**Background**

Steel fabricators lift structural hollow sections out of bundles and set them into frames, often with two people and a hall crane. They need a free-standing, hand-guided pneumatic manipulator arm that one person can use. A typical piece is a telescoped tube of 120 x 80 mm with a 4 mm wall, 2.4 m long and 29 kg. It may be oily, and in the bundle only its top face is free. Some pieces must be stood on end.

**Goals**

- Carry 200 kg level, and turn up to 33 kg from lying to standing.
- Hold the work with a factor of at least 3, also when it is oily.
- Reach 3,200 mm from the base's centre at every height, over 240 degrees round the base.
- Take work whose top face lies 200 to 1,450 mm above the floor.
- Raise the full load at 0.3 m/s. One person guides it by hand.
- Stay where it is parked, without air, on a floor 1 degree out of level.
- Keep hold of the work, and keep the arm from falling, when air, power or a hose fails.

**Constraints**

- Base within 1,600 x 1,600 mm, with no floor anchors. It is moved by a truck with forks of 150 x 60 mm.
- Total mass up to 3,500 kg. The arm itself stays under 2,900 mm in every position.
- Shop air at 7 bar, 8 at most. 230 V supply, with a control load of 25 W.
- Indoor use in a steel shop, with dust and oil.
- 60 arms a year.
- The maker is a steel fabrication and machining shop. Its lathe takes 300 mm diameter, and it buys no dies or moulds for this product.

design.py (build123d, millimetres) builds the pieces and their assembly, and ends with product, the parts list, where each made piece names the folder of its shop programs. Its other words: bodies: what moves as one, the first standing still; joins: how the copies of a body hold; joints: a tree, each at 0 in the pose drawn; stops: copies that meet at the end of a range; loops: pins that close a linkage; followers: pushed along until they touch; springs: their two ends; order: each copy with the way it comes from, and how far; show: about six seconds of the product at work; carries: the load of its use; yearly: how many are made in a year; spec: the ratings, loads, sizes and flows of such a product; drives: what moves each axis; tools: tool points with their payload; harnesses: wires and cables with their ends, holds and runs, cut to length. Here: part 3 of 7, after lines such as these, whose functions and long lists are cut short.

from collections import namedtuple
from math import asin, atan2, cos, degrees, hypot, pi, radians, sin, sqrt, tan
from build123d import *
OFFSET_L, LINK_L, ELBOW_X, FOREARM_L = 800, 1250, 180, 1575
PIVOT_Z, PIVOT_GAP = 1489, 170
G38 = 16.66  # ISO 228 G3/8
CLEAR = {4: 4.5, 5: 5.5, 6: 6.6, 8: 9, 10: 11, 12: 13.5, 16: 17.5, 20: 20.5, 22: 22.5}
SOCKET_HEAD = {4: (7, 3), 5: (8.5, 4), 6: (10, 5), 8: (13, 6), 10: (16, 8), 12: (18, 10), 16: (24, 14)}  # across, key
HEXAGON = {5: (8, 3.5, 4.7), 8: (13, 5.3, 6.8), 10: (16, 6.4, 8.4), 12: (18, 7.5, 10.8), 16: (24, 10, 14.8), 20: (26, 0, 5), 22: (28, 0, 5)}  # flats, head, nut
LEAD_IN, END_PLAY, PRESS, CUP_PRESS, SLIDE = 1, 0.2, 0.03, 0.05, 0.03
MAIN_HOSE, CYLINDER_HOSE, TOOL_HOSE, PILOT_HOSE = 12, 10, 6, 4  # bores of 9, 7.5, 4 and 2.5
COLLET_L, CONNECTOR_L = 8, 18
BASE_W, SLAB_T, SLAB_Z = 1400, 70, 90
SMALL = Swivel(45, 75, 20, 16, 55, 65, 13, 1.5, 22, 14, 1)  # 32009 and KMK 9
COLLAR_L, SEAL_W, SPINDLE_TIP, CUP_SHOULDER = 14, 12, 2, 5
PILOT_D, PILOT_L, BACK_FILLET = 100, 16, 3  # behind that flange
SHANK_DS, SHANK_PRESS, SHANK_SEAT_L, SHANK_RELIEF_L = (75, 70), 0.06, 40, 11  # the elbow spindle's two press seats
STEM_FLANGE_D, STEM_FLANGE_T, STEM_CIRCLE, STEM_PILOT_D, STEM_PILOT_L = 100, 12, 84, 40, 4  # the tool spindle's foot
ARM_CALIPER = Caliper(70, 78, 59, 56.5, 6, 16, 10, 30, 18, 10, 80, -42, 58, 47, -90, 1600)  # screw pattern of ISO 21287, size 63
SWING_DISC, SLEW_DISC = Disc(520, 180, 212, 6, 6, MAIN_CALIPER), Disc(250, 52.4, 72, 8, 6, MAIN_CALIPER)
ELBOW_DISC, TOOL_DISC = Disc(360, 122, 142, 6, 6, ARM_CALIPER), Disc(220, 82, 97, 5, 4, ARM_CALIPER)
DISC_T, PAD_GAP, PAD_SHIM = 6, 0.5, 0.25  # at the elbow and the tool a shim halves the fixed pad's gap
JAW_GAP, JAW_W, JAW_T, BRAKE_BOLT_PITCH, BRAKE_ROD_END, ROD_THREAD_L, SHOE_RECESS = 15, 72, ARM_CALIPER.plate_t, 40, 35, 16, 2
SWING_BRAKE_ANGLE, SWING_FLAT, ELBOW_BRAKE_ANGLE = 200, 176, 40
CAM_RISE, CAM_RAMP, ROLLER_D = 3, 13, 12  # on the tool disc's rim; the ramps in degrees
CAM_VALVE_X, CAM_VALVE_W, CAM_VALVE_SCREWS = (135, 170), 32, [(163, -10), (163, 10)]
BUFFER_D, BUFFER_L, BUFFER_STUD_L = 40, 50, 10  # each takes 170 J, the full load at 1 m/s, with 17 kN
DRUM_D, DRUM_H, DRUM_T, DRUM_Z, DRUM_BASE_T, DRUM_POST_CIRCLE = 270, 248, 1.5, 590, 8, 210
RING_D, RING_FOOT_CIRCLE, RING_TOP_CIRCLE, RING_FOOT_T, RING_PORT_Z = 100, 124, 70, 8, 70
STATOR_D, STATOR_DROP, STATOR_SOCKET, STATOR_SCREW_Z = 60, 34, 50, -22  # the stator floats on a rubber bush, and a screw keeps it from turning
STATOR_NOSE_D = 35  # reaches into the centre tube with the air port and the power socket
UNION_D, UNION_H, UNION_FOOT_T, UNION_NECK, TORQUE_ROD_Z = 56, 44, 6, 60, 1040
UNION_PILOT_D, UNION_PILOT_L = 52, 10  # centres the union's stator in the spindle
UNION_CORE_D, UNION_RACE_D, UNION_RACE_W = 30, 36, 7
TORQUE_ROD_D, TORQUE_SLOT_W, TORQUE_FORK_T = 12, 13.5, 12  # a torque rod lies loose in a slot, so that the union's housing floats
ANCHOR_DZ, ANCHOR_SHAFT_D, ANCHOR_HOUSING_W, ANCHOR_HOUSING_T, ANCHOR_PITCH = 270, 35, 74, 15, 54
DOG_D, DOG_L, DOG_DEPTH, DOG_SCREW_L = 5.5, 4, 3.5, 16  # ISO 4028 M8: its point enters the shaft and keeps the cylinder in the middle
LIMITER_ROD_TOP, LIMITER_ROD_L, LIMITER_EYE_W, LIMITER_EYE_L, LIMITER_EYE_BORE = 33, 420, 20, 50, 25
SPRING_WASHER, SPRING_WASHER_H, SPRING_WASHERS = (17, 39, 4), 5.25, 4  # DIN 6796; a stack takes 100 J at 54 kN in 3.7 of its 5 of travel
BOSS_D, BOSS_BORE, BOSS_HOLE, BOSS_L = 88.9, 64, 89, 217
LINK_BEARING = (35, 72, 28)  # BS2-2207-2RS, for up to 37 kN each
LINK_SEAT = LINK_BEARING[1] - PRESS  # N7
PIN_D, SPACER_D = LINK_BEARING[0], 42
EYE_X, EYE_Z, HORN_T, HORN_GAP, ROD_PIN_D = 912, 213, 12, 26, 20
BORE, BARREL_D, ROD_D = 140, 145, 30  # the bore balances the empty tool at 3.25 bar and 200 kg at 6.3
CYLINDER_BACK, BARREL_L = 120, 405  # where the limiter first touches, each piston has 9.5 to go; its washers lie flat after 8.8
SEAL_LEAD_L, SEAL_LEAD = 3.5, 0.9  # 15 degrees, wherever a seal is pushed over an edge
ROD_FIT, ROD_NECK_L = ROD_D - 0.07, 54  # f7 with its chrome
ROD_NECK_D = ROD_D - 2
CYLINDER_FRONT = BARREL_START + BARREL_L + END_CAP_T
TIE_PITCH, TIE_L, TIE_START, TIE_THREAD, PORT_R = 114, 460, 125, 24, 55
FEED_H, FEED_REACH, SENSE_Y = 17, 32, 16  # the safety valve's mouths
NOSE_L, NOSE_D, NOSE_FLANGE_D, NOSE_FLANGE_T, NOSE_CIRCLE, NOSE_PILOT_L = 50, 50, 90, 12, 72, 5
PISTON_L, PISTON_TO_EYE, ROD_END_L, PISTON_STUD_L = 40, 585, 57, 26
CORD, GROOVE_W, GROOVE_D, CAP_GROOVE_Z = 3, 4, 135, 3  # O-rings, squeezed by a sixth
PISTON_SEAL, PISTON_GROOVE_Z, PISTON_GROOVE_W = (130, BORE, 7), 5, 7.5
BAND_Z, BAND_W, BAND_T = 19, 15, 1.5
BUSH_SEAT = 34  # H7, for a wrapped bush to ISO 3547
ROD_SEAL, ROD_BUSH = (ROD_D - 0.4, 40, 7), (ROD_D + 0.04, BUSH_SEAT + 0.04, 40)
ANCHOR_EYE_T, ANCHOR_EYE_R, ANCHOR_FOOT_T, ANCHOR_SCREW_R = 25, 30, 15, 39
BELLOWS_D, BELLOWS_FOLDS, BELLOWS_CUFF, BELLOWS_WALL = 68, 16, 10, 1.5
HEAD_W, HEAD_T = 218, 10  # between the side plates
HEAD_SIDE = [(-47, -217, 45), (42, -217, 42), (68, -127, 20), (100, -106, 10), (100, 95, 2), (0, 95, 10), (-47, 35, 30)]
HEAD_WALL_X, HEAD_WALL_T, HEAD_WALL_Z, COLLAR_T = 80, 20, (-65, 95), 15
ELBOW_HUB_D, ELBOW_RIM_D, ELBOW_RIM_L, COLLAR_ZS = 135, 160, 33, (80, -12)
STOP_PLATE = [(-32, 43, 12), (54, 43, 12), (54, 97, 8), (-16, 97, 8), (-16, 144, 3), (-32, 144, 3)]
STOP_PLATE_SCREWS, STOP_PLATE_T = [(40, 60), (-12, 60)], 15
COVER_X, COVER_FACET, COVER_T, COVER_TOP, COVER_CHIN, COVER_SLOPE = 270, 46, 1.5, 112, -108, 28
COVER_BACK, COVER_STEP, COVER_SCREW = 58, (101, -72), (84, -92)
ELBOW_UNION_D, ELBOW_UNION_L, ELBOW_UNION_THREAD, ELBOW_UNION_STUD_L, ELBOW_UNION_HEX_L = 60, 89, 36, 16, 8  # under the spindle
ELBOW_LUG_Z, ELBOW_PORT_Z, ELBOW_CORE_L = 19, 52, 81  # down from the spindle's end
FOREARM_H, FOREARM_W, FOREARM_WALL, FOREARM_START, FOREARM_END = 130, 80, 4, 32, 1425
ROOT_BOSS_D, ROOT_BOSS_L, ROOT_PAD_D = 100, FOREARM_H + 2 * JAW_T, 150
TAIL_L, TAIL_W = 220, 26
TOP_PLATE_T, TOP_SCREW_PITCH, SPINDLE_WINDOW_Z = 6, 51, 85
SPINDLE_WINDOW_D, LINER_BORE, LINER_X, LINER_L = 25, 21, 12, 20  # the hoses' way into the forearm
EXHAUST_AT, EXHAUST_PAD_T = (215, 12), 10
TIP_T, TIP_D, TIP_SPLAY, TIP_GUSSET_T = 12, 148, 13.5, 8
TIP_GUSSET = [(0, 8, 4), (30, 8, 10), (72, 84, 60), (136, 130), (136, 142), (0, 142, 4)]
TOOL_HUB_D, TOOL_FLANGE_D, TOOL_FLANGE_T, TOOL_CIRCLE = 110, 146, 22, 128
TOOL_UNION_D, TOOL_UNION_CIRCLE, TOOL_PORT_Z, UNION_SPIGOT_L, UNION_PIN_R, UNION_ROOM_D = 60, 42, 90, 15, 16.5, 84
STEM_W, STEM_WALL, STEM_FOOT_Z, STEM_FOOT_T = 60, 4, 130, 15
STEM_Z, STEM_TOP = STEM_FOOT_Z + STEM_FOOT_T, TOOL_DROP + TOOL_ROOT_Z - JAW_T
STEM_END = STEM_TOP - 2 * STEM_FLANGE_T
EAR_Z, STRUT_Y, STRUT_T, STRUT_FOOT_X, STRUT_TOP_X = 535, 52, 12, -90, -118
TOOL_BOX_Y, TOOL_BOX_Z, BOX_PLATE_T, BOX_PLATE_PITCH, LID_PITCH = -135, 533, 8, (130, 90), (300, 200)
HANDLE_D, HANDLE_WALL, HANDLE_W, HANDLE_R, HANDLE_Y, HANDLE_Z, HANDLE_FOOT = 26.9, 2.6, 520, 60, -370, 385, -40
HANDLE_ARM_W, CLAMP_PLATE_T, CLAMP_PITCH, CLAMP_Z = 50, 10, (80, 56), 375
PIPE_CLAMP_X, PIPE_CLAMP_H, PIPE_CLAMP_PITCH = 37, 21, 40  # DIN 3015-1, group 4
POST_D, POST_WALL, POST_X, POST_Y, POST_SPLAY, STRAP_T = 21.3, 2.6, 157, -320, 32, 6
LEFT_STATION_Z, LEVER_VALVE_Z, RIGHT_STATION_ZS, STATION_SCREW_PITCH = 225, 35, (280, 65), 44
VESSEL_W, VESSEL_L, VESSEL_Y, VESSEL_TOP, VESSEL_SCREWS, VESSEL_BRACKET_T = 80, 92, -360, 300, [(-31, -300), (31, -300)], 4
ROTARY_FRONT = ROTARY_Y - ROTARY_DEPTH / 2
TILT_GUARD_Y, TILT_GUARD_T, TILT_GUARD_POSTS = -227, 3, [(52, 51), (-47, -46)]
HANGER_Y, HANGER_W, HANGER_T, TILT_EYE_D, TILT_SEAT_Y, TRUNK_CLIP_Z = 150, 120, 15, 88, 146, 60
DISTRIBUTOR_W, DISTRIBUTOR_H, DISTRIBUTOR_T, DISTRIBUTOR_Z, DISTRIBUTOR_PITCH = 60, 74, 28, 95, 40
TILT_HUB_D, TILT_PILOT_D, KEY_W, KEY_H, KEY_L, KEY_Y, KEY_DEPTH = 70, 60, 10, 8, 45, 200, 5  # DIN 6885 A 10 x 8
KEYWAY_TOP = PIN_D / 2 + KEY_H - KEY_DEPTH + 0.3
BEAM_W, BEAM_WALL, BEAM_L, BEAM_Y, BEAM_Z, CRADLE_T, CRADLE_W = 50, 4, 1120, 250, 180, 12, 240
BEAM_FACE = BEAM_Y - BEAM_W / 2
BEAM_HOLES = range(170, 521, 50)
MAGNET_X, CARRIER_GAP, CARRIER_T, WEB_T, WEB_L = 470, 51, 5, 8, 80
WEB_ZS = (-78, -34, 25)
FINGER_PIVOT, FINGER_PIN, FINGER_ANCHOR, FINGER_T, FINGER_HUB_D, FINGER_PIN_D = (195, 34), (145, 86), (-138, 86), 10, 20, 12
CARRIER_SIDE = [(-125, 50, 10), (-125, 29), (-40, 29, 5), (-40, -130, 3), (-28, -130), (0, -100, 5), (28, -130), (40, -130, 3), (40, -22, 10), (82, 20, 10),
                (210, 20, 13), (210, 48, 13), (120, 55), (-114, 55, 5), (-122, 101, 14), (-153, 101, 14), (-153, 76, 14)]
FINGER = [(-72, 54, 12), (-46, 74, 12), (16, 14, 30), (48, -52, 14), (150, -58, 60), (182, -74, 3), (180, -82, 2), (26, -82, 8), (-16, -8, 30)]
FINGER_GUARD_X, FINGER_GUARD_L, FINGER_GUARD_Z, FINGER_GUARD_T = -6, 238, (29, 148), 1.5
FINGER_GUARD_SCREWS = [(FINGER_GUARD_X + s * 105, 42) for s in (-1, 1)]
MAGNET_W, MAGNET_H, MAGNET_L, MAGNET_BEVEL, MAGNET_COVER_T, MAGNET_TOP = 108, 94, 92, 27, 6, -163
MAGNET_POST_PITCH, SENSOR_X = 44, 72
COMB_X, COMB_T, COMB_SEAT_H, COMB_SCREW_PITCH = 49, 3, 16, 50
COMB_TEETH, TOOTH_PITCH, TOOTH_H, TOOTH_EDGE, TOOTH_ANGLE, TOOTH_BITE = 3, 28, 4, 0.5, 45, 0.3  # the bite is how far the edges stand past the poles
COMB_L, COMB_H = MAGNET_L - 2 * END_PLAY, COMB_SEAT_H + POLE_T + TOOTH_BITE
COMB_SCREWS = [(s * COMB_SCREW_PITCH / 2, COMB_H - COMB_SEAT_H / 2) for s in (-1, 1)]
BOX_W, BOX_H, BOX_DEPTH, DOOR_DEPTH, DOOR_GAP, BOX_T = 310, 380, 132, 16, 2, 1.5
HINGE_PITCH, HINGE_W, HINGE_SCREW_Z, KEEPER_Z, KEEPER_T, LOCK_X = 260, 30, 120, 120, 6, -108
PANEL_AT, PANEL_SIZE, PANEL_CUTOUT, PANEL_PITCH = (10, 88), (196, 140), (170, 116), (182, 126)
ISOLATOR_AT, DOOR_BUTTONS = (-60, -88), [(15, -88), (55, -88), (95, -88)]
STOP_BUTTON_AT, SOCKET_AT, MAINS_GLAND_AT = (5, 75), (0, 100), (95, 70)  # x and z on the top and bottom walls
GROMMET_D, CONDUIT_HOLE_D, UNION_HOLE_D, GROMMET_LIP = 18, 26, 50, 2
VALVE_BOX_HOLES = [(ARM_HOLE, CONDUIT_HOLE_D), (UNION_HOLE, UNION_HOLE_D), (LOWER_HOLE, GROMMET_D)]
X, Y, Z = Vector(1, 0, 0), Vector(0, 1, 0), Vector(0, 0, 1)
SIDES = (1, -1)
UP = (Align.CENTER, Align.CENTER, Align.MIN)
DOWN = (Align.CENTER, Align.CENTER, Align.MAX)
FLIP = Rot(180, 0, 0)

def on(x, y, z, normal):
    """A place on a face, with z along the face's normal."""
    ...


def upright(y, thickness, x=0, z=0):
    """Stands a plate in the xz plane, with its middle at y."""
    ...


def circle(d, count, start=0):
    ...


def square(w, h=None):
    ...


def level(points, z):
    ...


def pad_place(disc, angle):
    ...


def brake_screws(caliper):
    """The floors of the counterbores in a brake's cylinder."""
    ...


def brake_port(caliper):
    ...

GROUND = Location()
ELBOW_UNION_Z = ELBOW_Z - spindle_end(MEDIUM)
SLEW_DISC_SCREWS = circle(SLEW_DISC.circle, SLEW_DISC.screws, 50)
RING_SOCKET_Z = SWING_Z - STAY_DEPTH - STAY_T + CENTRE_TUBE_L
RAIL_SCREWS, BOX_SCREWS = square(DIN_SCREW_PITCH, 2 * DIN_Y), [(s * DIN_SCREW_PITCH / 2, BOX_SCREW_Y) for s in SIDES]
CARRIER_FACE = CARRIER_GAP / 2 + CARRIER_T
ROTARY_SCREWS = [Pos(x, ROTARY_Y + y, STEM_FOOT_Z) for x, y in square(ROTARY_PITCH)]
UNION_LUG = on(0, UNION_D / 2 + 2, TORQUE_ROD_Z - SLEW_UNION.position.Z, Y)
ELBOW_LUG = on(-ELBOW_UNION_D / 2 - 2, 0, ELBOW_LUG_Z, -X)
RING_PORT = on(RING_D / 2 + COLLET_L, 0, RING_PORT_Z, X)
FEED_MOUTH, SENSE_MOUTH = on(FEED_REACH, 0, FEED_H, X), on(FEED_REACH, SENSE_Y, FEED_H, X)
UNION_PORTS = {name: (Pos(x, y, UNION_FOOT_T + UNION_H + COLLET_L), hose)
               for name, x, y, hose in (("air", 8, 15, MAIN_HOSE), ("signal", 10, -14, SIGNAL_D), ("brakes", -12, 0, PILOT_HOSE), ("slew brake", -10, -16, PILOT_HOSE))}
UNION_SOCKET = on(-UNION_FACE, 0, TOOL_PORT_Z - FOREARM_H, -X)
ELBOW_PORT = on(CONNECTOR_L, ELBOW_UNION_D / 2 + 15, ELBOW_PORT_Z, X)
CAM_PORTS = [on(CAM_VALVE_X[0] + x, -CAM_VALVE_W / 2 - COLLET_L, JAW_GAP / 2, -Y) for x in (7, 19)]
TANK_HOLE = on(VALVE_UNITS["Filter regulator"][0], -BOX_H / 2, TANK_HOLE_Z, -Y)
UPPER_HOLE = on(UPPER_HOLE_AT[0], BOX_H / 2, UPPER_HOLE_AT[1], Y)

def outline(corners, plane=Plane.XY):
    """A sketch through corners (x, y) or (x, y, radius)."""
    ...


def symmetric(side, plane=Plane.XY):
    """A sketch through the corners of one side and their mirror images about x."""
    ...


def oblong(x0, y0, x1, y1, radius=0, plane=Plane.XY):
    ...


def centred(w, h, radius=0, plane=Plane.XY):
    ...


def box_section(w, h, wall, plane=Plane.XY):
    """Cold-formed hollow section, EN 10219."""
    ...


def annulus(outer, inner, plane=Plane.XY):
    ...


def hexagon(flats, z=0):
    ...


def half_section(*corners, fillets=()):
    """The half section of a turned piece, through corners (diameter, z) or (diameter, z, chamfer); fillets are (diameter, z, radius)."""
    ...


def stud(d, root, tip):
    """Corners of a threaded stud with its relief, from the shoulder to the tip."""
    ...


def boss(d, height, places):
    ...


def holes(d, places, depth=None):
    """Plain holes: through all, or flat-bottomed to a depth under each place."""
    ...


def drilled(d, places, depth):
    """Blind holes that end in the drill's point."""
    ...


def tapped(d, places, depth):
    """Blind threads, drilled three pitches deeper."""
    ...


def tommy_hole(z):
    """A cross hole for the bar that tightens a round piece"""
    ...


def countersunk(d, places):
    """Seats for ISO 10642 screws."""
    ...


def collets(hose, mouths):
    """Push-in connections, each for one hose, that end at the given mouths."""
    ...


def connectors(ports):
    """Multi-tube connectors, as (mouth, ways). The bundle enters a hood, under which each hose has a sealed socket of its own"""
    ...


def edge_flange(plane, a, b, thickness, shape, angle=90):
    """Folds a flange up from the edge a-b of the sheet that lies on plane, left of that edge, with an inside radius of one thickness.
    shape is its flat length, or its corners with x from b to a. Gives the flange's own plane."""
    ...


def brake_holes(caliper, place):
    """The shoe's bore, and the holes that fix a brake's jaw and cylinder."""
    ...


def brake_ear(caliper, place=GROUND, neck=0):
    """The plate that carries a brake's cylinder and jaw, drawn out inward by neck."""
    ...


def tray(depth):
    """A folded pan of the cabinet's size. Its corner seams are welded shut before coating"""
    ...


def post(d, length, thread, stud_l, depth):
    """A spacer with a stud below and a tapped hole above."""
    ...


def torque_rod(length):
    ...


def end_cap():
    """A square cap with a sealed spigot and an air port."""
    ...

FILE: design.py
def make_front_cap():
    with BuildPart() as piece:
        end_cap()
        holes(CLEAR[10], square(TIE_PITCH))
        holes(ROD_D + 2, [GROUND])
        holes(NOSE_D, [FLIP], NOSE_PILOT_L)
        holes(ROD_SEAL[1], [FLIP], NOSE_PILOT_L + ROD_SEAL[2] + 0.5)  # the rod seal lies in the cap, so that no air reaches the nose's joint
        tapped(6, [on(x, y, 0, -Z) for x, y in circle(NOSE_CIRCLE, 4, 45)], 16)
    return piece.part


def make_barrel():
    mouth = BORE + 2 * SEAL_LEAD
    with BuildPart() as piece:
        revolve(half_section((BORE, SEAL_LEAD_L), (mouth, 0), (BARREL_D, 0), (BARREL_D, BARREL_L), (mouth, BARREL_L), (BORE, BARREL_L - SEAL_LEAD_L)), Axis.Z)
    return piece.part


def make_nose():
    pilot, seat, bush = NOSE_D - 0.06, BUSH_SEAT, NOSE_L - ROD_BUSH[2]
    with BuildPart() as piece:
        revolve(half_section((pilot, -NOSE_PILOT_L, 0.5), (pilot, 0), (NOSE_FLANGE_D, 0), (NOSE_FLANGE_D, NOSE_FLANGE_T, LEAD_IN), (NOSE_D, NOSE_FLANGE_T),
                             (NOSE_D, NOSE_L, LEAD_IN), (seat, NOSE_L, 0.5), (seat, bush), (ROD_D + 1, bush), (ROD_D + 1, -NOSE_PILOT_L, 0.5)), Axis.Z)
        holes(CLEAR[6], circle(NOSE_CIRCLE, 4, 45))
    return piece.part


def make_piston():
    """The rod's thread is blind, so that no air passes it; two holes take a pin spanner."""
    skirt, band, groove, land = BORE - 0.6, BORE - 2 * BAND_T - 0.1, PISTON_SEAL[0], PISTON_GROOVE_Z + PISTON_GROOVE_W
    with BuildPart() as piece:
        revolve(half_section((0, 0), (skirt, 0, LEAD_IN), (skirt, PISTON_GROOVE_Z), (groove, PISTON_GROOVE_Z), (groove, land), (skirt, land),
                             (skirt, BAND_Z), (band, BAND_Z), (band, BAND_Z + BAND_W), (skirt, BAND_Z + BAND_W), (skirt, PISTON_L, LEAD_IN), (0, PISTON_L)), Axis.Z)
        tapped(20, [Pos(0, 0, PISTON_L)], PISTON_STUD_L + 1)
        drilled(6, [on(x, y, 0, -Z) for x, y in circle(80, 2, 90)], 8)
    return piece.part


def make_piston_rod():
    """Its neck takes the seal past the cross hole."""
    end = PISTON_TO_EYE - ROD_END_L
    with BuildPart() as piece:
        revolve(half_section((0, end), (ROD_NECK_D, end, LEAD_IN), (ROD_NECK_D, end - ROD_NECK_L), (ROD_FIT, end - ROD_NECK_L - SEAL_LEAD_L), (ROD_FIT, PISTON_L, 0.5),
                             *stud(20, PISTON_L, PISTON_L - PISTON_STUD_L)), Axis.Z)
        tapped(20, [Pos(0, 0, end)], 28)
        tommy_hole(end - ROD_NECK_L + 8)
    return piece.part


def make_tie_rod():
    with BuildPart() as piece:
        Cylinder(5, TIE_L, align=UP)
        chamfer(piece.edges().filter_by(GeomType.CIRCLE), 0.5)
    return piece.part


def make_anchor_eye():
    r, neck, foot = ANCHOR_EYE_R, CYLINDER_BACK - ANCHOR_FOOT_T, ANCHOR_SCREW_R + 12
    with BuildPart() as piece:
        extrude(outline([(-r, -r, 22), (r, -r, 40), (neck, -21, 5), (neck, -foot, 3), (CYLINDER_BACK, -foot), (CYLINDER_BACK, foot),
                         (neck, foot, 3), (neck, 21, 5), (r, r, 40), (-r, r, 22)]), ANCHOR_EYE_T)
        holes(ANCHOR_SHAFT_D, [GROUND])
        holes(CLEAR[10], [on(CYLINDER_BACK, s * ANCHOR_SCREW_R, ANCHOR_EYE_T / 2, X) for s in SIDES], ANCHOR_FOOT_T)
        holes(8, [on(0, -r, ANCHOR_EYE_T / 2, -Y)], r)
    return piece.part


# ================================================================ head
def make_head_side():
    with BuildPart() as piece:
        extrude(outline(HEAD_SIDE), HEAD_T)
        holes(PIN_D, [(0, 0), (0, -PIVOT_GAP)])
        holes(10, STOP_PLATE_SCREWS)
        holes(CLEAR[6], [COVER_SCREW])
        holes(CLEAR[8], [(46, -50)])
    return piece.part


def make_head_wall():
    """The slot in its lower edge keeps the elbow union's housing from turning."""
    with BuildPart() as piece:
        extrude(oblong(-HEAD_W / 2, HEAD_WALL_Z[0], HEAD_W / 2, HEAD_WALL_Z[1]), HEAD_WALL_T)
        extrude(centred(TORQUE_SLOT_W, 40, 5, Plane((0, ELBOW_UNION_Z - ELBOW_LUG_Z - 10, 0))), HEAD_WALL_T, mode=Mode.SUBTRACT)
    return piece.part


def make_elbow_torque_rod():
    with BuildPart() as piece:
        torque_rod(ELBOW_X + ELBOW_LUG.position.X - HEAD_WALL_X - 6)
    return piece.part


def make_head_collar():
    back, front, half = HEAD_WALL_X + HEAD_WALL_T - ELBOW_X, COVER_X - COVER_T - ELBOW_X, HEAD_W / 2 - 3
    with BuildPart() as piece:
        extrude(outline([(back, -half), (35, -half, 20), (front, -40, 20), (front, 40, 20), (35, half, 20), (back, half)]), COLLAR_T)
        holes(ELBOW_HUB_D + 0.2, [GROUND])
        tapped(6, [on(front, 0, COLLAR_T / 2, X)], 13)
    return piece.part


def make_stop_plate():
    with BuildPart() as piece:
        extrude(outline(STOP_PLATE), STOP_PLATE_T)
        holes(CLEAR[10], STOP_PLATE_SCREWS)
    return piece.part


def make_elbow_cover():
    """Five facets round the elbow hub; the lower edge falls toward the back."""
    setback, slope = 2 * COVER_T * tan(radians(22.5)), tan(radians(COVER_SLOPE))
    half, facet = HEAD_W / 2 - COVER_FACET - setback, COVER_FACET * sqrt(2) - 2 * setback
    height, corner = COVER_TOP - COVER_CHIN, COVER_FACET + setback
    near, far = [height + slope * run for run in (setback / sqrt(2), COVER_FACET - setback / sqrt(2))]
    step, back, ledge = COVER_X - corner - COVER_STEP[0], COVER_X - corner - COVER_BACK, COVER_TOP - COVER_STEP[1]
    front = Plane((COVER_X, 0, COVER_TOP), x_dir=-Z, z_dir=-X)
    with BuildPart() as piece:
        extrude(oblong(0, 0, height, half, plane=front), COVER_T)
        slant = edge_flange(front, (height, half), (0, half), COVER_T, [(0, 0), (height, 0), (near + 1, 2), (far, facet), (0, facet)], 45)
        edge_flange(slant, (far, facet), (0, facet), COVER_T, [(0, 0), (far, 0), (height + slope * (corner + 2), 2), (height + slope * (corner + back), back),
                                                               (ledge, back, 5), (ledge, step, 3), (0, step)], 45)
        mirror(about=Plane.XZ)
        holes(8.75, [on(COVER_SCREW[0], 0, COVER_SCREW[1], Y)])  # for M6 clinch nuts
        holes(CLEAR[6], [on(COVER_X, 0, z + COLLAR_T / 2, X) for z in COLLAR_ZS], 2 * COVER_T)
    return piece.part


def make_cover_floor():
    half, stretch = HEAD_W / 2, 1 / cos(radians(COVER_SLOPE))
    facet, back = -COVER_FACET * stretch, (COVER_BACK - COVER_X) * stretch
    with BuildPart() as piece:
        extrude(outline([(0, COVER_FACET - half), (0, half - COVER_FACET), (facet, half), (back, half), (back, -half), (facet, -half)]), COVER_T)
    return piece.part


# ================================================================ forearm
def make_forearm_tube():
    with BuildPart() as piece:
        extrude(box_section(FOREARM_W, FOREARM_H, FOREARM_WALL, Plane.YZ.offset(FOREARM_START)), FOREARM_END - FOREARM_START)
        holes(ROOT_BOSS_D + 0.2, [GROUND])
        holes(20, [Pos(*EXHAUST_AT, FOREARM_H / 2)], 2 * FOREARM_WALL)
    return piece.part


def make_exhaust_pad():
    with BuildPart() as piece:
        extrude(centred(32, 32, 5), EXHAUST_PAD_T)
        holes(G38, [GROUND])
    return piece.part


def make_root_boss():
    (near, far), step, relief = SHANK_DS, ROOT_BOSS_L - SHANK_SEAT_L, ROOT_BOSS_L - SHANK_RELIEF_L
    with BuildPart() as piece:
        revolve(half_section((near, 0, BACK_FILLET), (ROOT_BOSS_D, 0, 4), (ROOT_BOSS_D, ROOT_BOSS_L, LEAD_IN), (far + 2, ROOT_BOSS_L, 0.5),
                             (far + 2, relief), (far, relief), (far, step, LEAD_IN), (near, step)), Axis.Z)
        holes(30, [on(ROOT_BOSS_D / 2, 0, 2 * JAW_T + SPINDLE_WINDOW_Z, X)], ROOT_BOSS_D / 2)  # for the hoses
    return piece.part


def make_root_pad():
    """Its arm carries the elbow brake, whose outer end meets the buffers."""
    place, caliper = pad_place(ELBOW_DISC, ELBOW_BRAKE_ANGLE), ARM_CALIPER
    with BuildPart() as piece:
        Cylinder(ROOT_PAD_D / 2, JAW_T, align=UP)
        extrude(symmetric([(20 - place.position.length, ROOT_PAD_D / 2 - 4), (caliper.inset, JAW_W / 2), (caliper.outer, JAW_W / 2, 8)], Plane(place)), JAW_T)
        brake_holes(caliper, place)
        holes(ROOT_BOSS_D + 0.2, [GROUND])
    return piece.part


def make_tail_plate():
    side = [(130, 46, 20), (40, 68, 60), (-30, 68, 60), (45 - TAIL_L, TAIL_W / 2), (-TAIL_L, TAIL_W / 2, 8)]
    with BuildPart() as piece:
        extrude(symmetric(side), JAW_T)
        holes(ROOT_BOSS_D + 0.2, [GROUND])
    return piece.part


def make_top_plate():
    with BuildPart() as piece:
        extrude(symmetric([(42, 42, 40), (-45, 42, 40), (-172, 15, 12)]), TOP_PLATE_T)
        countersunk(6, [Pos(0, s * TOP_SCREW_PITCH / 2, TOP_PLATE_T) for s in SIDES])
    return piece.part


def make_tip_cap():
    with BuildPart() as piece:
        extrude(centred(FOREARM_W, FOREARM_H, 2 * FOREARM_WALL), TIP_GUSSET_T)
        holes(34, [(0, TOOL_PORT_Z - FOREARM_H / 2)])
    return piece.part


def make_tip_plate():
    root, splay = FOREARM_END - FOREARM_L, radians(TIP_SPLAY)
    reach = TIP_GUSSET[3][0]
    x, y = root + reach * cos(splay), FOREARM_W / 2 + reach * sin(splay)
    with BuildPart() as piece:
        with BuildSketch():
            with BuildLine():
                Polyline((x, y), (root, FOREARM_W / 2), (root, -FOREARM_W / 2), (x, -y))
                ThreePointArc((x, -y), (TIP_D / 2, 0), (x, y))
            make_face()
        extrude(amount=TIP_T, dir=Z)
        holes(CLEAR[8], circle(TOOL_CIRCLE, 8, 22.5))
        holes(CLEAR[6], circle(TOOL_UNION_CIRCLE, 3))
    return piece.part


def make_tip_gusset():
    with BuildPart() as piece:
        extrude(outline(TIP_GUSSET), TIP_GUSSET_T)
    return piece.part


# ================================================================ tool stem and handle
def make_stem():
    with BuildPart() as piece:
        extrude(box_section(STEM_W, STEM_W, STEM_WALL, Plane.XY.offset(STEM_Z)), STEM_END - STEM_Z)
        holes(25, [on(0, -STEM_W / 2, TOOL_BOX_Z, -Y)], 2 * STEM_WALL)
    return piece.part


def make_stem_flange():
    with BuildPart() as piece:
        extrude(annulus(STEM_FLANGE_D, STEM_PILOT_D), STEM_FLANGE_T)
        holes(8, circle(STEM_CIRCLE, 4))
    return piece.part


def make_stem_head():
    """Lies on the spindle's flange, and carries the tool brake and the cam valve."""
    half = ARM_CALIPER.width / 2
    with BuildPart() as piece:
        Cylinder(STEM_FLANGE_D / 2 + 5, JAW_T, align=UP)
        extrude(oblong(STRUT_TOP_X - 16, half - 10, STRUT_TOP_X + 16, STRUT_Y + 12, 6), JAW_T)
        extrude(oblong(-CAM_VALVE_W / 2 - 2, 0, CAM_VALVE_W / 2 + 2, CAM_VALVE_X[1] + 2, 6), JAW_T)
        brake_ear(ARM_CALIPER, pad_place(TOOL_DISC, 180), half)
        holes(SMALL.collar + 2 * SMALL.fillet + 1, [GROUND])
        countersunk(8, level(circle(STEM_CIRCLE, 4), JAW_T))
        holes(CLEAR[6], [(STRUT_TOP_X, STRUT_Y)])
        holes(4, [(y, x) for x, y in CAM_VALVE_SCREWS])
    return piece.part


def make_stem_ear():
    half = STEM_W / 2
    with BuildPart() as piece:
        extrude(outline([(-half, -22), (-half, half), (STRUT_FOOT_X + 20, STRUT_Y + 14, 10), (STRUT_FOOT_X - 22, STRUT_Y + 14, 10), (STRUT_FOOT_X - 22, half, 10)]), JAW_T)
        holes(CLEAR[6], [(STRUT_FOOT_X, STRUT_Y)])
    return piece.part


def make_brake_strut():
    height, half = STEM_TOP - EAR_Z - JAW_T, 17
    with BuildPart() as piece:
        extrude(outline([(STRUT_FOOT_X - half, 0), (STRUT_FOOT_X + half, 0), (STRUT_TOP_X + half, height), (STRUT_TOP_X - half, height)]), STRUT_T)
        tapped(6, [on(STRUT_FOOT_X, 0, STRUT_T / 2, -Y), on(STRUT_TOP_X, height, STRUT_T / 2, Y)], 13)
    return piece.part


def make_box_stub():
    with BuildPart() as piece:
        extrude(box_section(HANDLE_ARM_W, HANDLE_ARM_W, STEM_WALL), -TOOL_BOX_Y - BOX_PLATE_T - STEM_W / 2)
    return piece.part


def make_box_plate():
    with BuildPart() as piece:
        extrude(centred(BOX_PLATE_PITCH[0] + 30, BOX_PLATE_PITCH[1] + 30, 10), BOX_PLATE_T)
        holes(38, [GROUND])
        holes(6, square(*BOX_PLATE_PITCH))
    return piece.part


def make_stem_foot():
    with BuildPart() as piece:
        extrude(oblong(-72, ROTARY_FRONT, 72, HANGER_Y + HANGER_T + 10, 10), STEM_FOOT_T)
        holes(CLEAR[12], ROTARY_SCREWS)
    return piece.part


def make_stem_gusset():
    with BuildPart() as piece:
        extrude(outline([(8, 0), (135, 0), (135, 10), (10, 60), (0, 60), (0, 8)]), JAW_T)
    return piece.part


def make_hanger():
    half = HANGER_W / 2
    with BuildPart() as piece:
        extrude(outline([(-half, STEM_FOOT_Z), (-half, -half, half - 2), (half, -half, half - 2), (half, STEM_FOOT_Z)]), HANGER_T)
        tapped(6, [on(-half, TRUNK_CLIP_Z, HANGER_T / 2, -X)], 10)
        holes(TILT_EYE_D + 0.2, [GROUND])
    return piece.part


def make_tilt_eye():
    """Bored after welding, at its height from the face that carries the rotary cylinder."""
    outer, width = LINK_SEAT, LINK_BEARING[2]
    with BuildPart() as piece:
        revolve(half_section((BOSS_BORE, -4), (TILT_EYE_D, -4, LEAD_IN), (TILT_EYE_D, width, LEAD_IN), (outer, width, LEAD_IN), (outer, 0), (BOSS_BORE, 0)), Axis.Z)
    return piece.part


def clamp_plate(hole):
    extrude(centred(CLAMP_PITCH[0] + 26, CLAMP_PITCH[1] + 24, 6), CLAMP_PLATE_T)
    holes(hole, square(*CLAMP_PITCH))


def make_front_clamp_plate():
    with BuildPart() as piece:
        clamp_plate(8)
    return piece.part


def make_back_clamp_plate():
    with BuildPart() as piece:
        clamp_plate(CLEAR[8])
    return piece.part


def make_handle_arm():
    with BuildPart() as piece:
        extrude(box_section(HANDLE_ARM_W, HANDLE_ARM_W, STEM_WALL), -HANDLE_Y - PIPE_CLAMP_H - STEM_W / 2 - 2 * CLAMP_PLATE_T)
    return piece.part


def make_handle_plate():
    with BuildPart() as piece:
        extrude(centred(2 * PIPE_CLAMP_X + 32, PIPE_CLAMP_PITCH + 20, 5), CLAMP_PLATE_T)
        holes(6, square(2 * PIPE_CLAMP_X, PIPE_CLAMP_PITCH))
        holes(CLEAR[10], [GROUND])  # vents the arm for welding
    return piece.part


def make_vessel_bracket():
    t, half = VESSEL_BRACKET_T, VESSEL_W / 2 + 2
    bend = HANDLE_Y + PIPE_CLAMP_H + CLAMP_PLATE_T + 2 * t
    with BuildPart() as piece:
        extrude(outline([(-half, bend), (half, bend), (half, bend + 50, 6), (-half, bend + 50, 6)]), t)
        edge_flange(Plane.XY, (-half, bend), (half, bend), t, HANDLE_Z - HANDLE_ARM_W / 2 - VESSEL_TOP - 2 * t)
        holes(CLEAR[6], VESSEL_SCREWS)
    return piece.part


def make_handlebar():
    half, drop = HANDLE_W / 2, HANDLE_FOOT - HANDLE_Z
    with BuildPart() as piece:
        with BuildLine(Plane.XZ) as path:
            FilletPolyline((-half, drop), (-half, 0), (half, 0), (half, drop), radius=HANDLE_R)
        sweep(annulus(HANDLE_D, HANDLE_D - 2 * HANDLE_WALL, Plane((-half, 0, drop))), path.line)
    return piece.part


def station_post(heights):
    extrude(annulus(POST_D, POST_D - 2 * POST_WALL, Plane.XY.offset(HANDLE_FOOT)), HANDLE_Z - STRAP_T / 2 - HANDLE_FOOT)
    holes(CLEAR[5], [on(0, 0, z + s * STATION_SCREW_PITCH / 2, Y) for z in heights for s in SIDES])


def make_right_post():
    with BuildPart() as piece:
        station_post(RIGHT_STATION_ZS)
    return piece.part


def make_left_post():
    with BuildPart() as piece:
        station_post((LEFT_STATION_Z, LEVER_VALVE_Z))
    return piece.part


def make_foot_strap():
    span = hypot(HANDLE_W / 2 - POST_X, HANDLE_Y - POST_Y)
    with BuildPart() as piece:
        with BuildSketch():
            SlotCenterPoint((span / 2, 0), (span, 0), HANDLE_D + 6)
        extrude(amount=STRAP_T)
        holes(CLEAR[8], [(0, 0), (span, 0)])  # drains
    return piece.part


def make_top_strap():
    reach = HANDLE_Y + HANDLE_D / 2 - POST_Y
    with BuildPart() as piece:
        extrude(outline([(-16, reach), (16, reach), (16, 16, 15), (-16, 16, 15)]), STRAP_T)
    return piece.part


# ================================================================ tilt, beam, carriers and fingers
def make_tilt_guard():
    with BuildPart() as piece:
        extrude(outline([(-78, -66, 16), (80, -66, 16), (80, 70, 20), (50, 100, 20), (50, 134, 4), (-78, 134, 6)]), TILT_GUARD_T)
        holes(CLEAR[10], TILT_GUARD_POSTS)
    return piece.part


def make_guard_post():
    with BuildPart() as piece:
        post(18, ROTARY_FRONT - TILT_GUARD_Y, 10, 16, 20)
    return piece.part


def make_tilt_hub():
    start, step = TILT_SEAT_Y + LINK_BEARING[2], BEAM_FACE - CRADLE_T
    with BuildPart() as piece:
        revolve(half_section((PIN_D, start, 0.5), (SPACER_D + 4, start), (SPACER_D + 4, start + 4), (TILT_HUB_D, start + 4, LEAD_IN), (TILT_HUB_D, step),
                             (TILT_PILOT_D, step), (TILT_PILOT_D, BEAM_FACE, LEAD_IN), (PIN_D, BEAM_FACE, 0.5)), Axis.Z)
        extrude(oblong(0, -KEY_W / 2, KEYWAY_TOP, KEY_W / 2), BEAM_FACE, mode=Mode.SUBTRACT)
    return piece.part


def make_cradle():
    low, high, wing = BEAM_Z - BEAM_W / 2, BEAM_Z + BEAM_W / 2, CRADLE_W / 2
    with BuildPart() as piece:
        extrude(outline([(-50, -50, 45), (50, -50, 45), (60, low, 30), (wing, low, 5), (wing, high, 5), (-wing, high, 5), (-wing, low, 5), (-60, low, 30)]), CRADLE_T)
        holes(TILT_PILOT_D + 0.2, [GROUND])
        holes(6, [(s * DISTRIBUTOR_PITCH / 2, DISTRIBUTOR_Z) for s in SIDES])
    return piece.part


def make_beam():
    with BuildPart() as piece:
        extrude(box_section(BEAM_W, BEAM_W, BEAM_WALL, Plane.YZ), BEAM_L / 2, both=True)
        holes(CLEAR[8], [on(s * x, 0, 0, Y) for s in SIDES for x in BEAM_HOLES])
    return piece.part


def make_carrier_side():
    with BuildPart() as piece:
        extrude(outline(CARRIER_SIDE), CARRIER_T)
        holes(FINGER_PIN_D + 0.2, [FINGER_PIVOT, FINGER_ANCHOR])
        holes(CLEAR[8], [GROUND])
        holes(5, FINGER_GUARD_SCREWS)
    return piece.part


def make_carrier_web():
    with BuildPart() as piece:
        extrude(centred(WEB_L, CARRIER_GAP), WEB_T)
        holes(CLEAR[10], circle(MAGNET_POST_PITCH, 2))
    return piece.part


def make_magnet_post():
    with BuildPart() as piece:
        post(18, WEB_ZS[0] - MAGNET_TOP - WEB_T, 10, 24, 16)
    return piece.part


def make_magnet_plate():
    with BuildPart() as piece:
        extrude(outline([(-40, -46, 5), (40, -46, 5), (40, -16, 8), (SENSOR_X + 16, -16, 12), (SENSOR_X + 16, 16, 12), (40, 16, 8), (40, 46, 5), (-40, 46, 5)]), WEB_T)
        holes(CLEAR[10], circle(MAGNET_POST_PITCH, 2))
        holes(12, [(SENSOR_X, 0)])
    return piece.part


def make_comb_blank(stock=0):
    """The teeth's edges lie on y = 0; stock is left for grinding on them and on the back."""
    half, back, tip, root = COMB_L / 2, COMB_H + stock, TOOTH_EDGE / 2 - stock, TOOTH_EDGE / 2 + TOOTH_H
    middles = [(k - (COMB_TEETH - 1) / 2) * TOOTH_PITCH for k in range(COMB_TEETH)]
    teeth = [corner for x in middles for corner in ((x - root, TOOTH_H, 2), (x - tip, -stock), (x + tip, -stock), (x + root, TOOTH_H, 2))]
    with BuildPart() as piece:
        extrude(outline([(-half, TOOTH_H, 2), *teeth, (half, TOOTH_H, 2), (half, back, 2), (-half, back, 2)]), COMB_T)
        holes(CLEAR[5], COMB_SCREWS)
    return piece.part


def make_grip_comb():
    """Bevelled on the outer side only, so that the teeth's square faces look toward the poles."""
    rise = COMB_T / tan(radians(TOOTH_ANGLE))
    with BuildPart() as piece:
        add(make_comb_blank())
        extrude(outline([(0, 0), (rise, COMB_T), (0, COMB_T)], Plane.YZ), COMB_L / 2, both=True, mode=Mode.SUBTRACT)
    return piece.part


def make_finger():
    with BuildPart() as piece:
        extrude(outline(FINGER), FINGER_T)
        holes(FINGER_HUB_D, [GROUND])
        extrude(centred(26, 11, 5, Plane(Pos(19, -32) * Rot(0, 0, -62))), FINGER_T, mode=Mode.SUBTRACT)
        holes(FINGER_PIN_D, [(FINGER_PIN[0] - FINGER_PIVOT[0], FINGER_PIN[1] - FINGER_PIVOT[1])])
    return piece.part


def make_finger_hub():
    half, seat = CARRIER_GAP / 2 - 0.25, FINGER_HUB_D + 0.04
    with BuildPart() as piece:
        revolve(half_section((FINGER_PIN_D, -half), (24, -half, 0.5), (24, -FINGER_T / 2), (seat, -FINGER_T / 2), (seat, FINGER_T / 2),
                             (FINGER_HUB_D - 0.4, FINGER_T / 2 + 1), (FINGER_HUB_D - 0.4, half, 0.5), (FINGER_PIN_D, half)), Axis.Z)
    return piece.part


def make_finger_guard():
    """One of two halves, which meet over the cylinder."""
    (low, high), half, t = FINGER_GUARD_Z, FINGER_GUARD_L / 2, FINGER_GUARD_T
    side = Plane(on(0, CARRIER_FACE + t, 0, -Y))
    with BuildPart() as piece:
        extrude(outline([(-half, low, 3), (half, low, 3), (half, high - 2 * t), (-half, high - 2 * t)], side), t)
        edge_flange(side, (half, high - 2 * t), (-half, high - 2 * t), t, CARRIER_FACE - t - 0.5)
        holes(CLEAR[5], [on(x - FINGER_GUARD_X, 0, z, Y) for x, z in FINGER_GUARD_SCREWS])
    return piece.part


# ================================================================ cabinet and valve box
def box_body():
    tray(BOX_DEPTH)
    holes(CLEAR[6], RAIL_SCREWS + BOX_SCREWS)
    holes(CLEAR[5], [on(BOX_W / 2, s * HINGE_PITCH / 2, HINGE_SCREW_Z, X) for s in SIDES], BOX_T)


def make_cabinet():
    with BuildPart() as piece:
        box_body()
        holes(CLEAR[22], [on(STOP_BUTTON_AT[0], BOX_H / 2, STOP_BUTTON_AT[1], Y)], BOX_T)  # IEC 60947-5-1, 22 mm
        holes(CLEAR[20], [on(x, -BOX_H / 2, z, -Y) for x, z in (SOCKET_AT, MAINS_GLAND_AT)], BOX_T)
    return piece.part


def make_cabinet_door():
    """Its outer face lies on z = 0."""
    with BuildPart() as piece:
        tray(DOOR_DEPTH)
        mirror(about=Plane.XY, mode=Mode.REPLACE)
        extrude(centred(*PANEL_CUTOUT, 2, Plane((*PANEL_AT, 0))), -BOX_T, mode=Mode.SUBTRACT)
        holes(CLEAR[4], [(PANEL_AT[0] + x, PANEL_AT[1] + y) for x, y in square(*PANEL_PITCH)])
        holes(CLEAR[22], [ISOLATOR_AT, *DOOR_BUTTONS])  # IEC 60947-5-1, 22 mm
        holes(CLEAR[12], [(LOCK_X, 0)])
    return piece.part


def make_valve_box():
    with BuildPart() as piece:
        box_body()
        for spot, d in VALVE_BOX_HOLES:
            holes(d, [spot])
        holes(GROMMET_D, [UPPER_HOLE, TANK_HOLE], BOX_T)
    return piece.part

def make_valve_box_door():
    with BuildPart() as piece:
        tray(DOOR_DEPTH)
        mirror(about=Plane.XY, mode=Mode.REPLACE)
        holes(CLEAR[12], [(LOCK_X, 0)])
    return piece.part


def make_lock_keeper():
    wall = BOX_T - BOX_W / 2 - LOCK_X
    with BuildPart() as piece:
        extrude(outline([(wall, -12), (12, -12, 8), (12, 12, 8), (wall, 12)]), KEEPER_T)
        holes(6, [GROUND])
    return piece.part


# ================================================================ bought: fasteners, bearings and seals
def make_cap_screw(d, length):
    head, key = SOCKET_HEAD[d]
    with BuildPart() as piece:
        revolve(half_section((0, d), (head, d, d / 10), (head, 0), (d, 0), (d, -length, 0.6), (0, -length)), Axis.Z)
        extrude(hexagon(key, d), -0.55 * d, mode=Mode.SUBTRACT)
    return piece.part


def make_button_screw(d, length):
    with BuildPart() as piece:
        revolve(half_section((0, 0.55 * d), (0.8 * d, 0.55 * d), (1.5 * d, 0.28 * d), (1.75 * d, 0.08 * d), (1.75 * d, 0), (d, 0), (d, -length, 0.6), (0, -length)), Axis.Z)
        extrude(hexagon(SOCKET_HEAD[d][1] - 1, 0.55 * d), -0.4 * d, mode=Mode.SUBTRACT)
    return piece.part


def make_countersunk_screw(d, length):
    with BuildPart() as piece:
        revolve(half_section((0, 0), (2.24 * d, 0), (d, -0.62 * d), (d, -length, 0.6), (0, -length)), Axis.Z)
        extrude(hexagon(round(0.62 * d)), -0.44 * d, mode=Mode.SUBTRACT)
    return piece.part


def make_set_screw(d, length):
    """With a dog point."""
    dog, root = DOG_D - 0.1, DOG_L - length
    with BuildPart() as piece:
        revolve(half_section((0, 0), (d, 0), (d, root, 0.6), (dog, root), (dog, -length), (0, -length)), Axis.Z)
        extrude(hexagon(d / 2), -d / 2, mode=Mode.SUBTRACT)
    return piece.part


def make_bolt(d, length):
    with BuildPart() as piece:
        extrude(hexagon(HEXAGON[d][0]), HEXAGON[d][1])
        revolve(half_section((0, 0), (d, 0), (d, -length, 0.6), (0, -length)), Axis.Z)
    return piece.part


def make_shoulder_screw(length):
    with BuildPart() as piece:
        revolve(half_section((0, 9), (18, 9, LEAD_IN), (18, 0), (FINGER_PIN_D - 0.05, 0), (FINGER_PIN_D - 0.05, -length), (10, -length), (10, -length - 16, 0.6), (0, -length - 16)), Axis.Z)
        extrude(hexagon(6, 9), -5, mode=Mode.SUBTRACT)
    return piece.part


def make_nut(d):
    with BuildPart() as piece:
        extrude(hexagon(HEXAGON[d][0]), HEXAGON[d][2])
        holes(d, [GROUND])
    return piece.part


def make_insert_nut(d):
    flats, _, height = HEXAGON[d]
    crown, top = 0.94 * flats, height + 0.3 * d
    with BuildPart() as piece:
        extrude(hexagon(flats), height)
        revolve(half_section((0, height), (crown, height), (crown, top, LEAD_IN), (0, top)), Axis.Z)
        holes(d, [GROUND])
    return piece.part


def make_dome_nut():
    """DIN 1587, M10."""
    with BuildPart() as piece:
        extrude(hexagon(HEXAGON[10][0]), 8)
        revolve(outline([(0, 8), (7.6, 8), (7.6, 20, 7.3), (0, 20)], Plane.XZ), Axis.Z)
        holes(10, [FLIP], 12)
    return piece.part


def make_dowel(d, length):
    with BuildPart() as piece:
        revolve(half_section((0, 0), (d, 0, 0.6), (d, length, 0.6), (0, length)), Axis.Z)
    return piece.part


def make_grease_nipple():
    """DIN 71412 A, M6."""
    with BuildPart() as piece:
        revolve(half_section((0, 10), (6.5, 10, 1.5), (6.5, 6.5), (4.5, 5.5), (4.5, 0), (6, 0), (6, -5.5, 0.6), (0, -5.5)), Axis.Z)
        extrude(hexagon(7), 3)
    return piece.part


def make_stop_buffer():
    with BuildPart() as piece:
        revolve(half_section((0, BUFFER_L), (BUFFER_D, BUFFER_L, 2), (BUFFER_D, 0), (8, 0), (8, -BUFFER_STUD_L, 0.6), (0, -BUFFER_STUD_L)), Axis.Z)
    return piece.part


def make_limiter_buffer():
    """Conical spring washers, stacked rim to rim."""
    bore, outer, t = SPRING_WASHER
    cone = SPRING_WASHER_H - t
    with BuildPart() as piece:
        for k in range(SPRING_WASHERS):
            base, s = (k + k % 2) * SPRING_WASHER_H, SIDES[k % 2]
            corners = [(bore, 0), (bore + 1, 0), (outer, cone), (outer, cone + t), (outer - 1, cone + t), (bore, t)]
            revolve(half_section(*[(d, base + s * z) for d, z in corners]), Axis.Z)
    return piece.part


def make_clinch_nut():
    with BuildPart() as piece:
        revolve(half_section((6, -0.9), (8.75, -0.9), (8.75, 0), (11, 0), (11, 4), (6, 4)), Axis.Z)
    return piece.part


def make_threaded_rod():
    with BuildPart() as piece:
        Cylinder(8, LIMITER_ROD_L, align=DOWN)
    return piece.part


def make_ring(bore, outer, width):
    """A washer, bush, band, seal, insert or grip."""
    with BuildPart() as piece:
        extrude(annulus(outer, bore), width)
    return piece.part


def make_inner_ring(bore, outer, width):
    return make_ring(bore, 0.68 * bore + 0.32 * outer, width)


def make_outer_ring(bore, outer, width):
    return make_ring(0.68 * bore + 0.32 * outer + 0.1, outer, width)


def raceway(size):
    """A tapered bearing's parting cone: its diameter at the outer and at the inner face."""
    return size.bore + 0.72 * (size.outer - size.bore), size.bore + 0.42 * (size.outer - size.bore)


def make_cone(size):
    wide, narrow = raceway(size)
    with BuildPart() as piece:
        revolve(half_section((size.bore, 0, LEAD_IN), (wide, 0), (narrow, size.width), (size.bore, size.width)), Axis.Z)
    return piece.part


def make_cup(size):
    wide, narrow = raceway(size)
    with BuildPart() as piece:
        revolve(half_section((wide + 0.1, 0), (size.outer, 0), (size.outer, size.width, LEAD_IN), (narrow + 0.1, size.width)), Axis.Z)
    return piece.part


def make_lip_seal(size):
    with BuildPart() as piece:
        revolve(half_section((size.outer, 0), (size.outer, -SEAL_W), (size.collar + 2, -SEAL_W), (size.collar, -6), (size.collar, -3), (size.collar + 6, -3),
                             (size.collar + 8, -8), (size.outer - 6, -8), (size.outer - 6, 0)), Axis.Z)
    return piece.part


def make_lock_nut(size):
    with BuildPart() as piece:
        revolve(half_section((size.bore, 0), (size.nut_d, 0), (size.nut_d, size.nut_h, 2), (size.bore, size.nut_h)), Axis.Z)
        with PolarLocations(size.nut_d / 2, 4):
            Box(7, 8, 2 * size.nut_h, mode=Mode.SUBTRACT)
    return piece.part


def make_o_ring():
    with BuildPart() as piece:
        Torus((GROOVE_D + CORD) / 2, CORD / 2)
    return piece.part


def key_shape():
    with BuildSketch(Plane((PIN_D / 2 - KEY_DEPTH, 0, KEY_Y), x_dir=Z, z_dir=X)) as sketch:
        SlotOverall(KEY_L, KEY_W)
    return sketch.sketch


def make_key():
    with BuildPart() as piece:
        extrude(key_shape(), KEY_H)
    return piece.part


def make_rod_end():
    """Its eye lies along y and its shank points down."""
    with BuildPart() as piece:
        revolve(half_section((0, -15), (20, -15), (20, -78, LEAD_IN), (0, -78)), Axis.Z)
        extrude(hexagon(30, -ROD_END_L), 10)
        boss(50, 18, [upright(0, 18)])
        boss(25, 25, [upright(0, 25)])
        holes(ROD_PIN_D, [on(0, 0, 0, Y)])
    return piece.part


def make_limiter_eye():
    with BuildPart() as piece:
        revolve(half_section((0, -22), (25, -22), (25, -LIMITER_EYE_L), (0, -LIMITER_EYE_L)), Axis.Z)
        extrude(annulus(56, 42, Plane.XZ), 11.5, both=True)
        boss(43, LIMITER_EYE_W, [upright(0, LIMITER_EYE_W)])
        holes(LIMITER_EYE_BORE, [on(0, 0, 0, Y)])
        holes(16, [on(0, 0, -LIMITER_EYE_L, -Z)], LIMITER_EYE_L - LIMITER_ROD_TOP + 1)
    return piece.part


def make_bellows(span):
    """One cuff on the cylinder's nose, the other on the rod's end."""
    length, wall = span - ROD_END_L - CYLINDER_FRONT - NOSE_L, 2 * BELLOWS_WALL
    step = (length - BELLOWS_CUFF) / (2 * BELLOWS_FOLDS)
    folds = [(BELLOWS_D - wall if k % 2 else NOSE_D + 6 * (0 < k), k * step) for k in range(2 * BELLOWS_FOLDS + 1)]
    cuff, shoulder = ROD_NECK_D - 1, length - BELLOWS_CUFF + BELLOWS_WALL
    with BuildPart() as piece:
        revolve(half_section((NOSE_D, -BELLOWS_CUFF), *folds, (cuff, length - BELLOWS_CUFF), (cuff, length), (ROD_D + wall, length), (ROD_D + wall, shoulder),
                             (folds[-1][0] + wall, shoulder), *[(d + wall, z) for d, z in folds[::-1]], (NOSE_D + wall, -BELLOWS_CUFF)), Axis.Z)
    return piece.part


def make_leveller():
    with BuildPart() as piece:
        revolve(half_section((0, 0), (50, 0), (50, 6), (24, 14), (16, 14), (16, SLAB_Z + 32, LEAD_IN), (0, SLAB_Z + 32)), Axis.Z)
        extrude(hexagon(19, 14), 10)
    return piece.part


def make_knob():
    with BuildPart() as piece:
        revolve(half_section((0, 24), (30, 24, 3), (30, 10, 2), (16, 10), (16, 0), (8, 0), (8, -70, 0.6), (0, -70)), Axis.Z)
        holes(7, level(circle(34, 6), 24), 14)
    return piece.part


# ================================================================ bought: air
def make_brake_cylinder(caliper):
    with BuildPart() as piece:
        extrude(centred(caliper.body_w, caliper.body_w, 10), caliper.body_h)
        holes(caliper.rod_d + 0.1, [FLIP], BRAKE_ROD_END - caliper.plate_t)
        holes(caliper.bore - 7, [Pos(0, 0, caliper.body_h)], 2)
        collets(PILOT_HOSE, [brake_port(caliper)])
        holes(CLEAR[caliper.screw], square(caliper.pitch))
        holes(SOCKET_HEAD[caliper.screw][0] + 1, [floor * FLIP for floor in brake_screws(caliper)], caliper.body_h)
    return piece.part


def make_brake_rod(caliper):
    back = caliper.plate_t - SHOE_RECESS
    with BuildPart() as piece:
        Cylinder(caliper.rod_d / 2, BRAKE_ROD_END - back, align=UP)
        holes(caliper.stud, [FLIP], ROD_THREAD_L)
    return piece.part


def make_brake_pad(caliper, back=0):
    lining, d, thread = (JAW_GAP - DISC_T) / 2 - PAD_GAP, caliper.pad_d - 0.06, caliper.stud
    with BuildPart() as piece:
        revolve(half_section((0, lining), (d, lining, 0.5), (d, -back), (thread, -back), (thread, -back - thread, 0.6), (0, -back - thread)), Axis.Z)
    return piece.part


def make_brake_shoe(caliper):
    return make_brake_pad(caliper, caliper.plate_t - SHOE_RECESS)


def make_cam_valve():
    front, back = CAM_VALVE_X
    with BuildPart() as piece:
        extrude(oblong(front, -CAM_VALVE_W / 2, back, CAM_VALVE_W / 2, 1), JAW_GAP)
        collets(PILOT_HOSE, CAM_PORTS)
        holes(8.1, [on(front, 0, JAW_GAP / 2, -X)], 20)
        holes(CLEAR[4], CAM_VALVE_SCREWS)
    return piece.part


def make_cam_plunger():
    axle = (TOOL_DISC.d + ROLLER_D) / 2
    with BuildPart() as piece:
        boss(ROLLER_D, DISC_T, [Pos(axle, 0, (JAW_GAP - DISC_T) / 2)])
        boss(8, CAM_VALVE_X[0] + 15 - axle, [on(axle, 0, JAW_GAP / 2, X)])
    return piece.part


def make_safety_valve():
    """Screws into a cylinder's port. It shuts against a rush of air either way, and has a self-sealing gauge port, of 0.5 bore, on the cylinder's side."""
    with BuildPart() as piece:
        Cylinder(G38 / 2, 10, align=DOWN)
        extrude(hexagon(21), 6)
        extrude(oblong(-14, -11, FEED_REACH - COLLET_L, SENSE_Y + 7, 2, Plane.XY.offset(6)), 2 * (FEED_H - 6))
        collets(CYLINDER_HOSE, [FEED_MOUTH])
        collets(PILOT_HOSE, [SENSE_MOUTH])
        holes(CYLINDER_HOSE - 2.5, [FEED_MOUTH], FEED_REACH + 6)
        holes(9, [Pos(0, 0, FEED_H)], FEED_H + 10)
    return piece.part


def make_slip_ring_rotor():
    with BuildPart() as piece:
        revolve(half_section((STATOR_D + 0.1, 0), (RING_FOOT_CIRCLE + 16, 0), (RING_FOOT_CIRCLE + 16, RING_FOOT_T), (RING_D, RING_FOOT_T), (RING_D, DRUM_H, 2),
                             (20, DRUM_H), (20, DRUM_H - 14), (0, DRUM_H - 14), (0, 201), (STATOR_D + 0.1, 201)), Axis.Z)
        collets(MAIN_HOSE, [RING_PORT])
        holes(CLEAR[6], circle(RING_FOOT_CIRCLE, 4, 45))
        holes(5, level(circle(RING_TOP_CIRCLE, 3, 100), DRUM_H), 12)
    return piece.part


def make_slip_ring_stator():
    socket = RING_SOCKET_Z - DRUM_Z
    with BuildPart() as piece:
        revolve(half_section((0, 200), (STATOR_D, 200), (STATOR_D, -STATOR_DROP), (STATOR_SOCKET, -STATOR_DROP, LEAD_IN), (STATOR_SOCKET, socket),
                             (STATOR_NOSE_D, socket), (STATOR_NOSE_D, -STATOR_DROP, LEAD_IN), (0, -STATOR_DROP)), Axis.Z)
        holes(6, [on(-STATOR_D / 2, 0, STATOR_SCREW_Z, -X)], 12)
    return piece.part


def union_core(start, end, play=0):
    """The corners of a union's core and its race, or, with play, of the room for them."""
    core, race, near, far = UNION_CORE_D + play, UNION_RACE_D + play, end - UNION_RACE_W - play, end + play
    return (core, start), (core, near), (race, near), (race, far), (0, far)


def make_slew_union_stator():
    pilot, depth = UNION_PILOT_D - 0.05, DISC_T + UNION_PILOT_L
    with BuildPart() as piece:
        revolve(half_section((0, -UNION_NECK), (48, -UNION_NECK, LEAD_IN), (48, -depth), (pilot, -depth, LEAD_IN), (pilot, 0), (86, 0), (86, UNION_FOOT_T),
                             *union_core(UNION_FOOT_T, UNION_H)), Axis.Z)
        holes(CLEAR[SLEW_DISC.screw], SLEW_DISC_SCREWS)
    return piece.part


def make_slew_union_rotor():
    top = UNION_FOOT_T + UNION_H
    with BuildPart() as piece:
        revolve(half_section((0, top), (UNION_D, top, LEAD_IN), (UNION_D, UNION_FOOT_T + 0.5), *union_core(UNION_FOOT_T + 0.5, UNION_H, 0.1)), Axis.Z)
        for mouth, hose in UNION_PORTS.values():
            collets(hose, [mouth])
        boss(16, 6, [UNION_LUG * FLIP])
        holes(6, [UNION_LUG], 12)
    return piece.part


def make_elbow_union_rotor():
    """Screws into the spindle; its seven hose tails go up through it and turn with the forearm."""
    thread = ELBOW_UNION_THREAD
    with BuildPart() as piece:
        revolve(half_section((0, -ELBOW_UNION_STUD_L), (thread, -ELBOW_UNION_STUD_L, LEAD_IN), (thread, 0), *union_core(0, ELBOW_CORE_L)), Axis.Z)
        extrude(hexagon(46), ELBOW_UNION_HEX_L)
    return piece.part


def make_elbow_union_stator():
    top, side = ELBOW_UNION_HEX_L + 0.5, ELBOW_PORT.position.Y + 15
    with BuildPart() as piece:
        revolve(half_section((0, ELBOW_UNION_L), (ELBOW_UNION_D, ELBOW_UNION_L, LEAD_IN), (ELBOW_UNION_D, top, LEAD_IN), *union_core(top, ELBOW_CORE_L, 0.1)), Axis.Z)
        extrude(oblong(-18, 20, 0, side, 2, Plane.XY.offset(ELBOW_PORT_Z)), 30, both=True)
        connectors([(ELBOW_PORT, 7)])
        boss(16, 6, [ELBOW_LUG * FLIP])
        holes(6, [ELBOW_LUG], 12)
    return piece.part


def make_window_liner():
    """Keeps the hoses off the edges of the elbow spindle's window."""
    seat = SPINDLE_WINDOW_D + 0.4
    with BuildPart() as piece:
        revolve(half_section((LINER_BORE, 0, 0.8), (seat, 0, 0.8), (seat, LINER_L, 0.8), (LINER_BORE, LINER_L, 0.8)), Axis.Z)
    return piece.part


def make_tool_union_stator():
    """Hangs from z = 0."""
    with BuildPart() as piece:
        revolve(half_section((0, 0), (TOOL_UNION_D, 0), (TOOL_UNION_D, -56, LEAD_IN), (30.1, -56), (30.1, -15), (0, -15)), Axis.Z)
        boss(26, 12, [UNION_SOCKET * FLIP])
        holes(22, [UNION_SOCKET], 10)
        holes(6, level(circle(TOOL_UNION_CIRCLE, 3), 0), 12)
    return piece.part
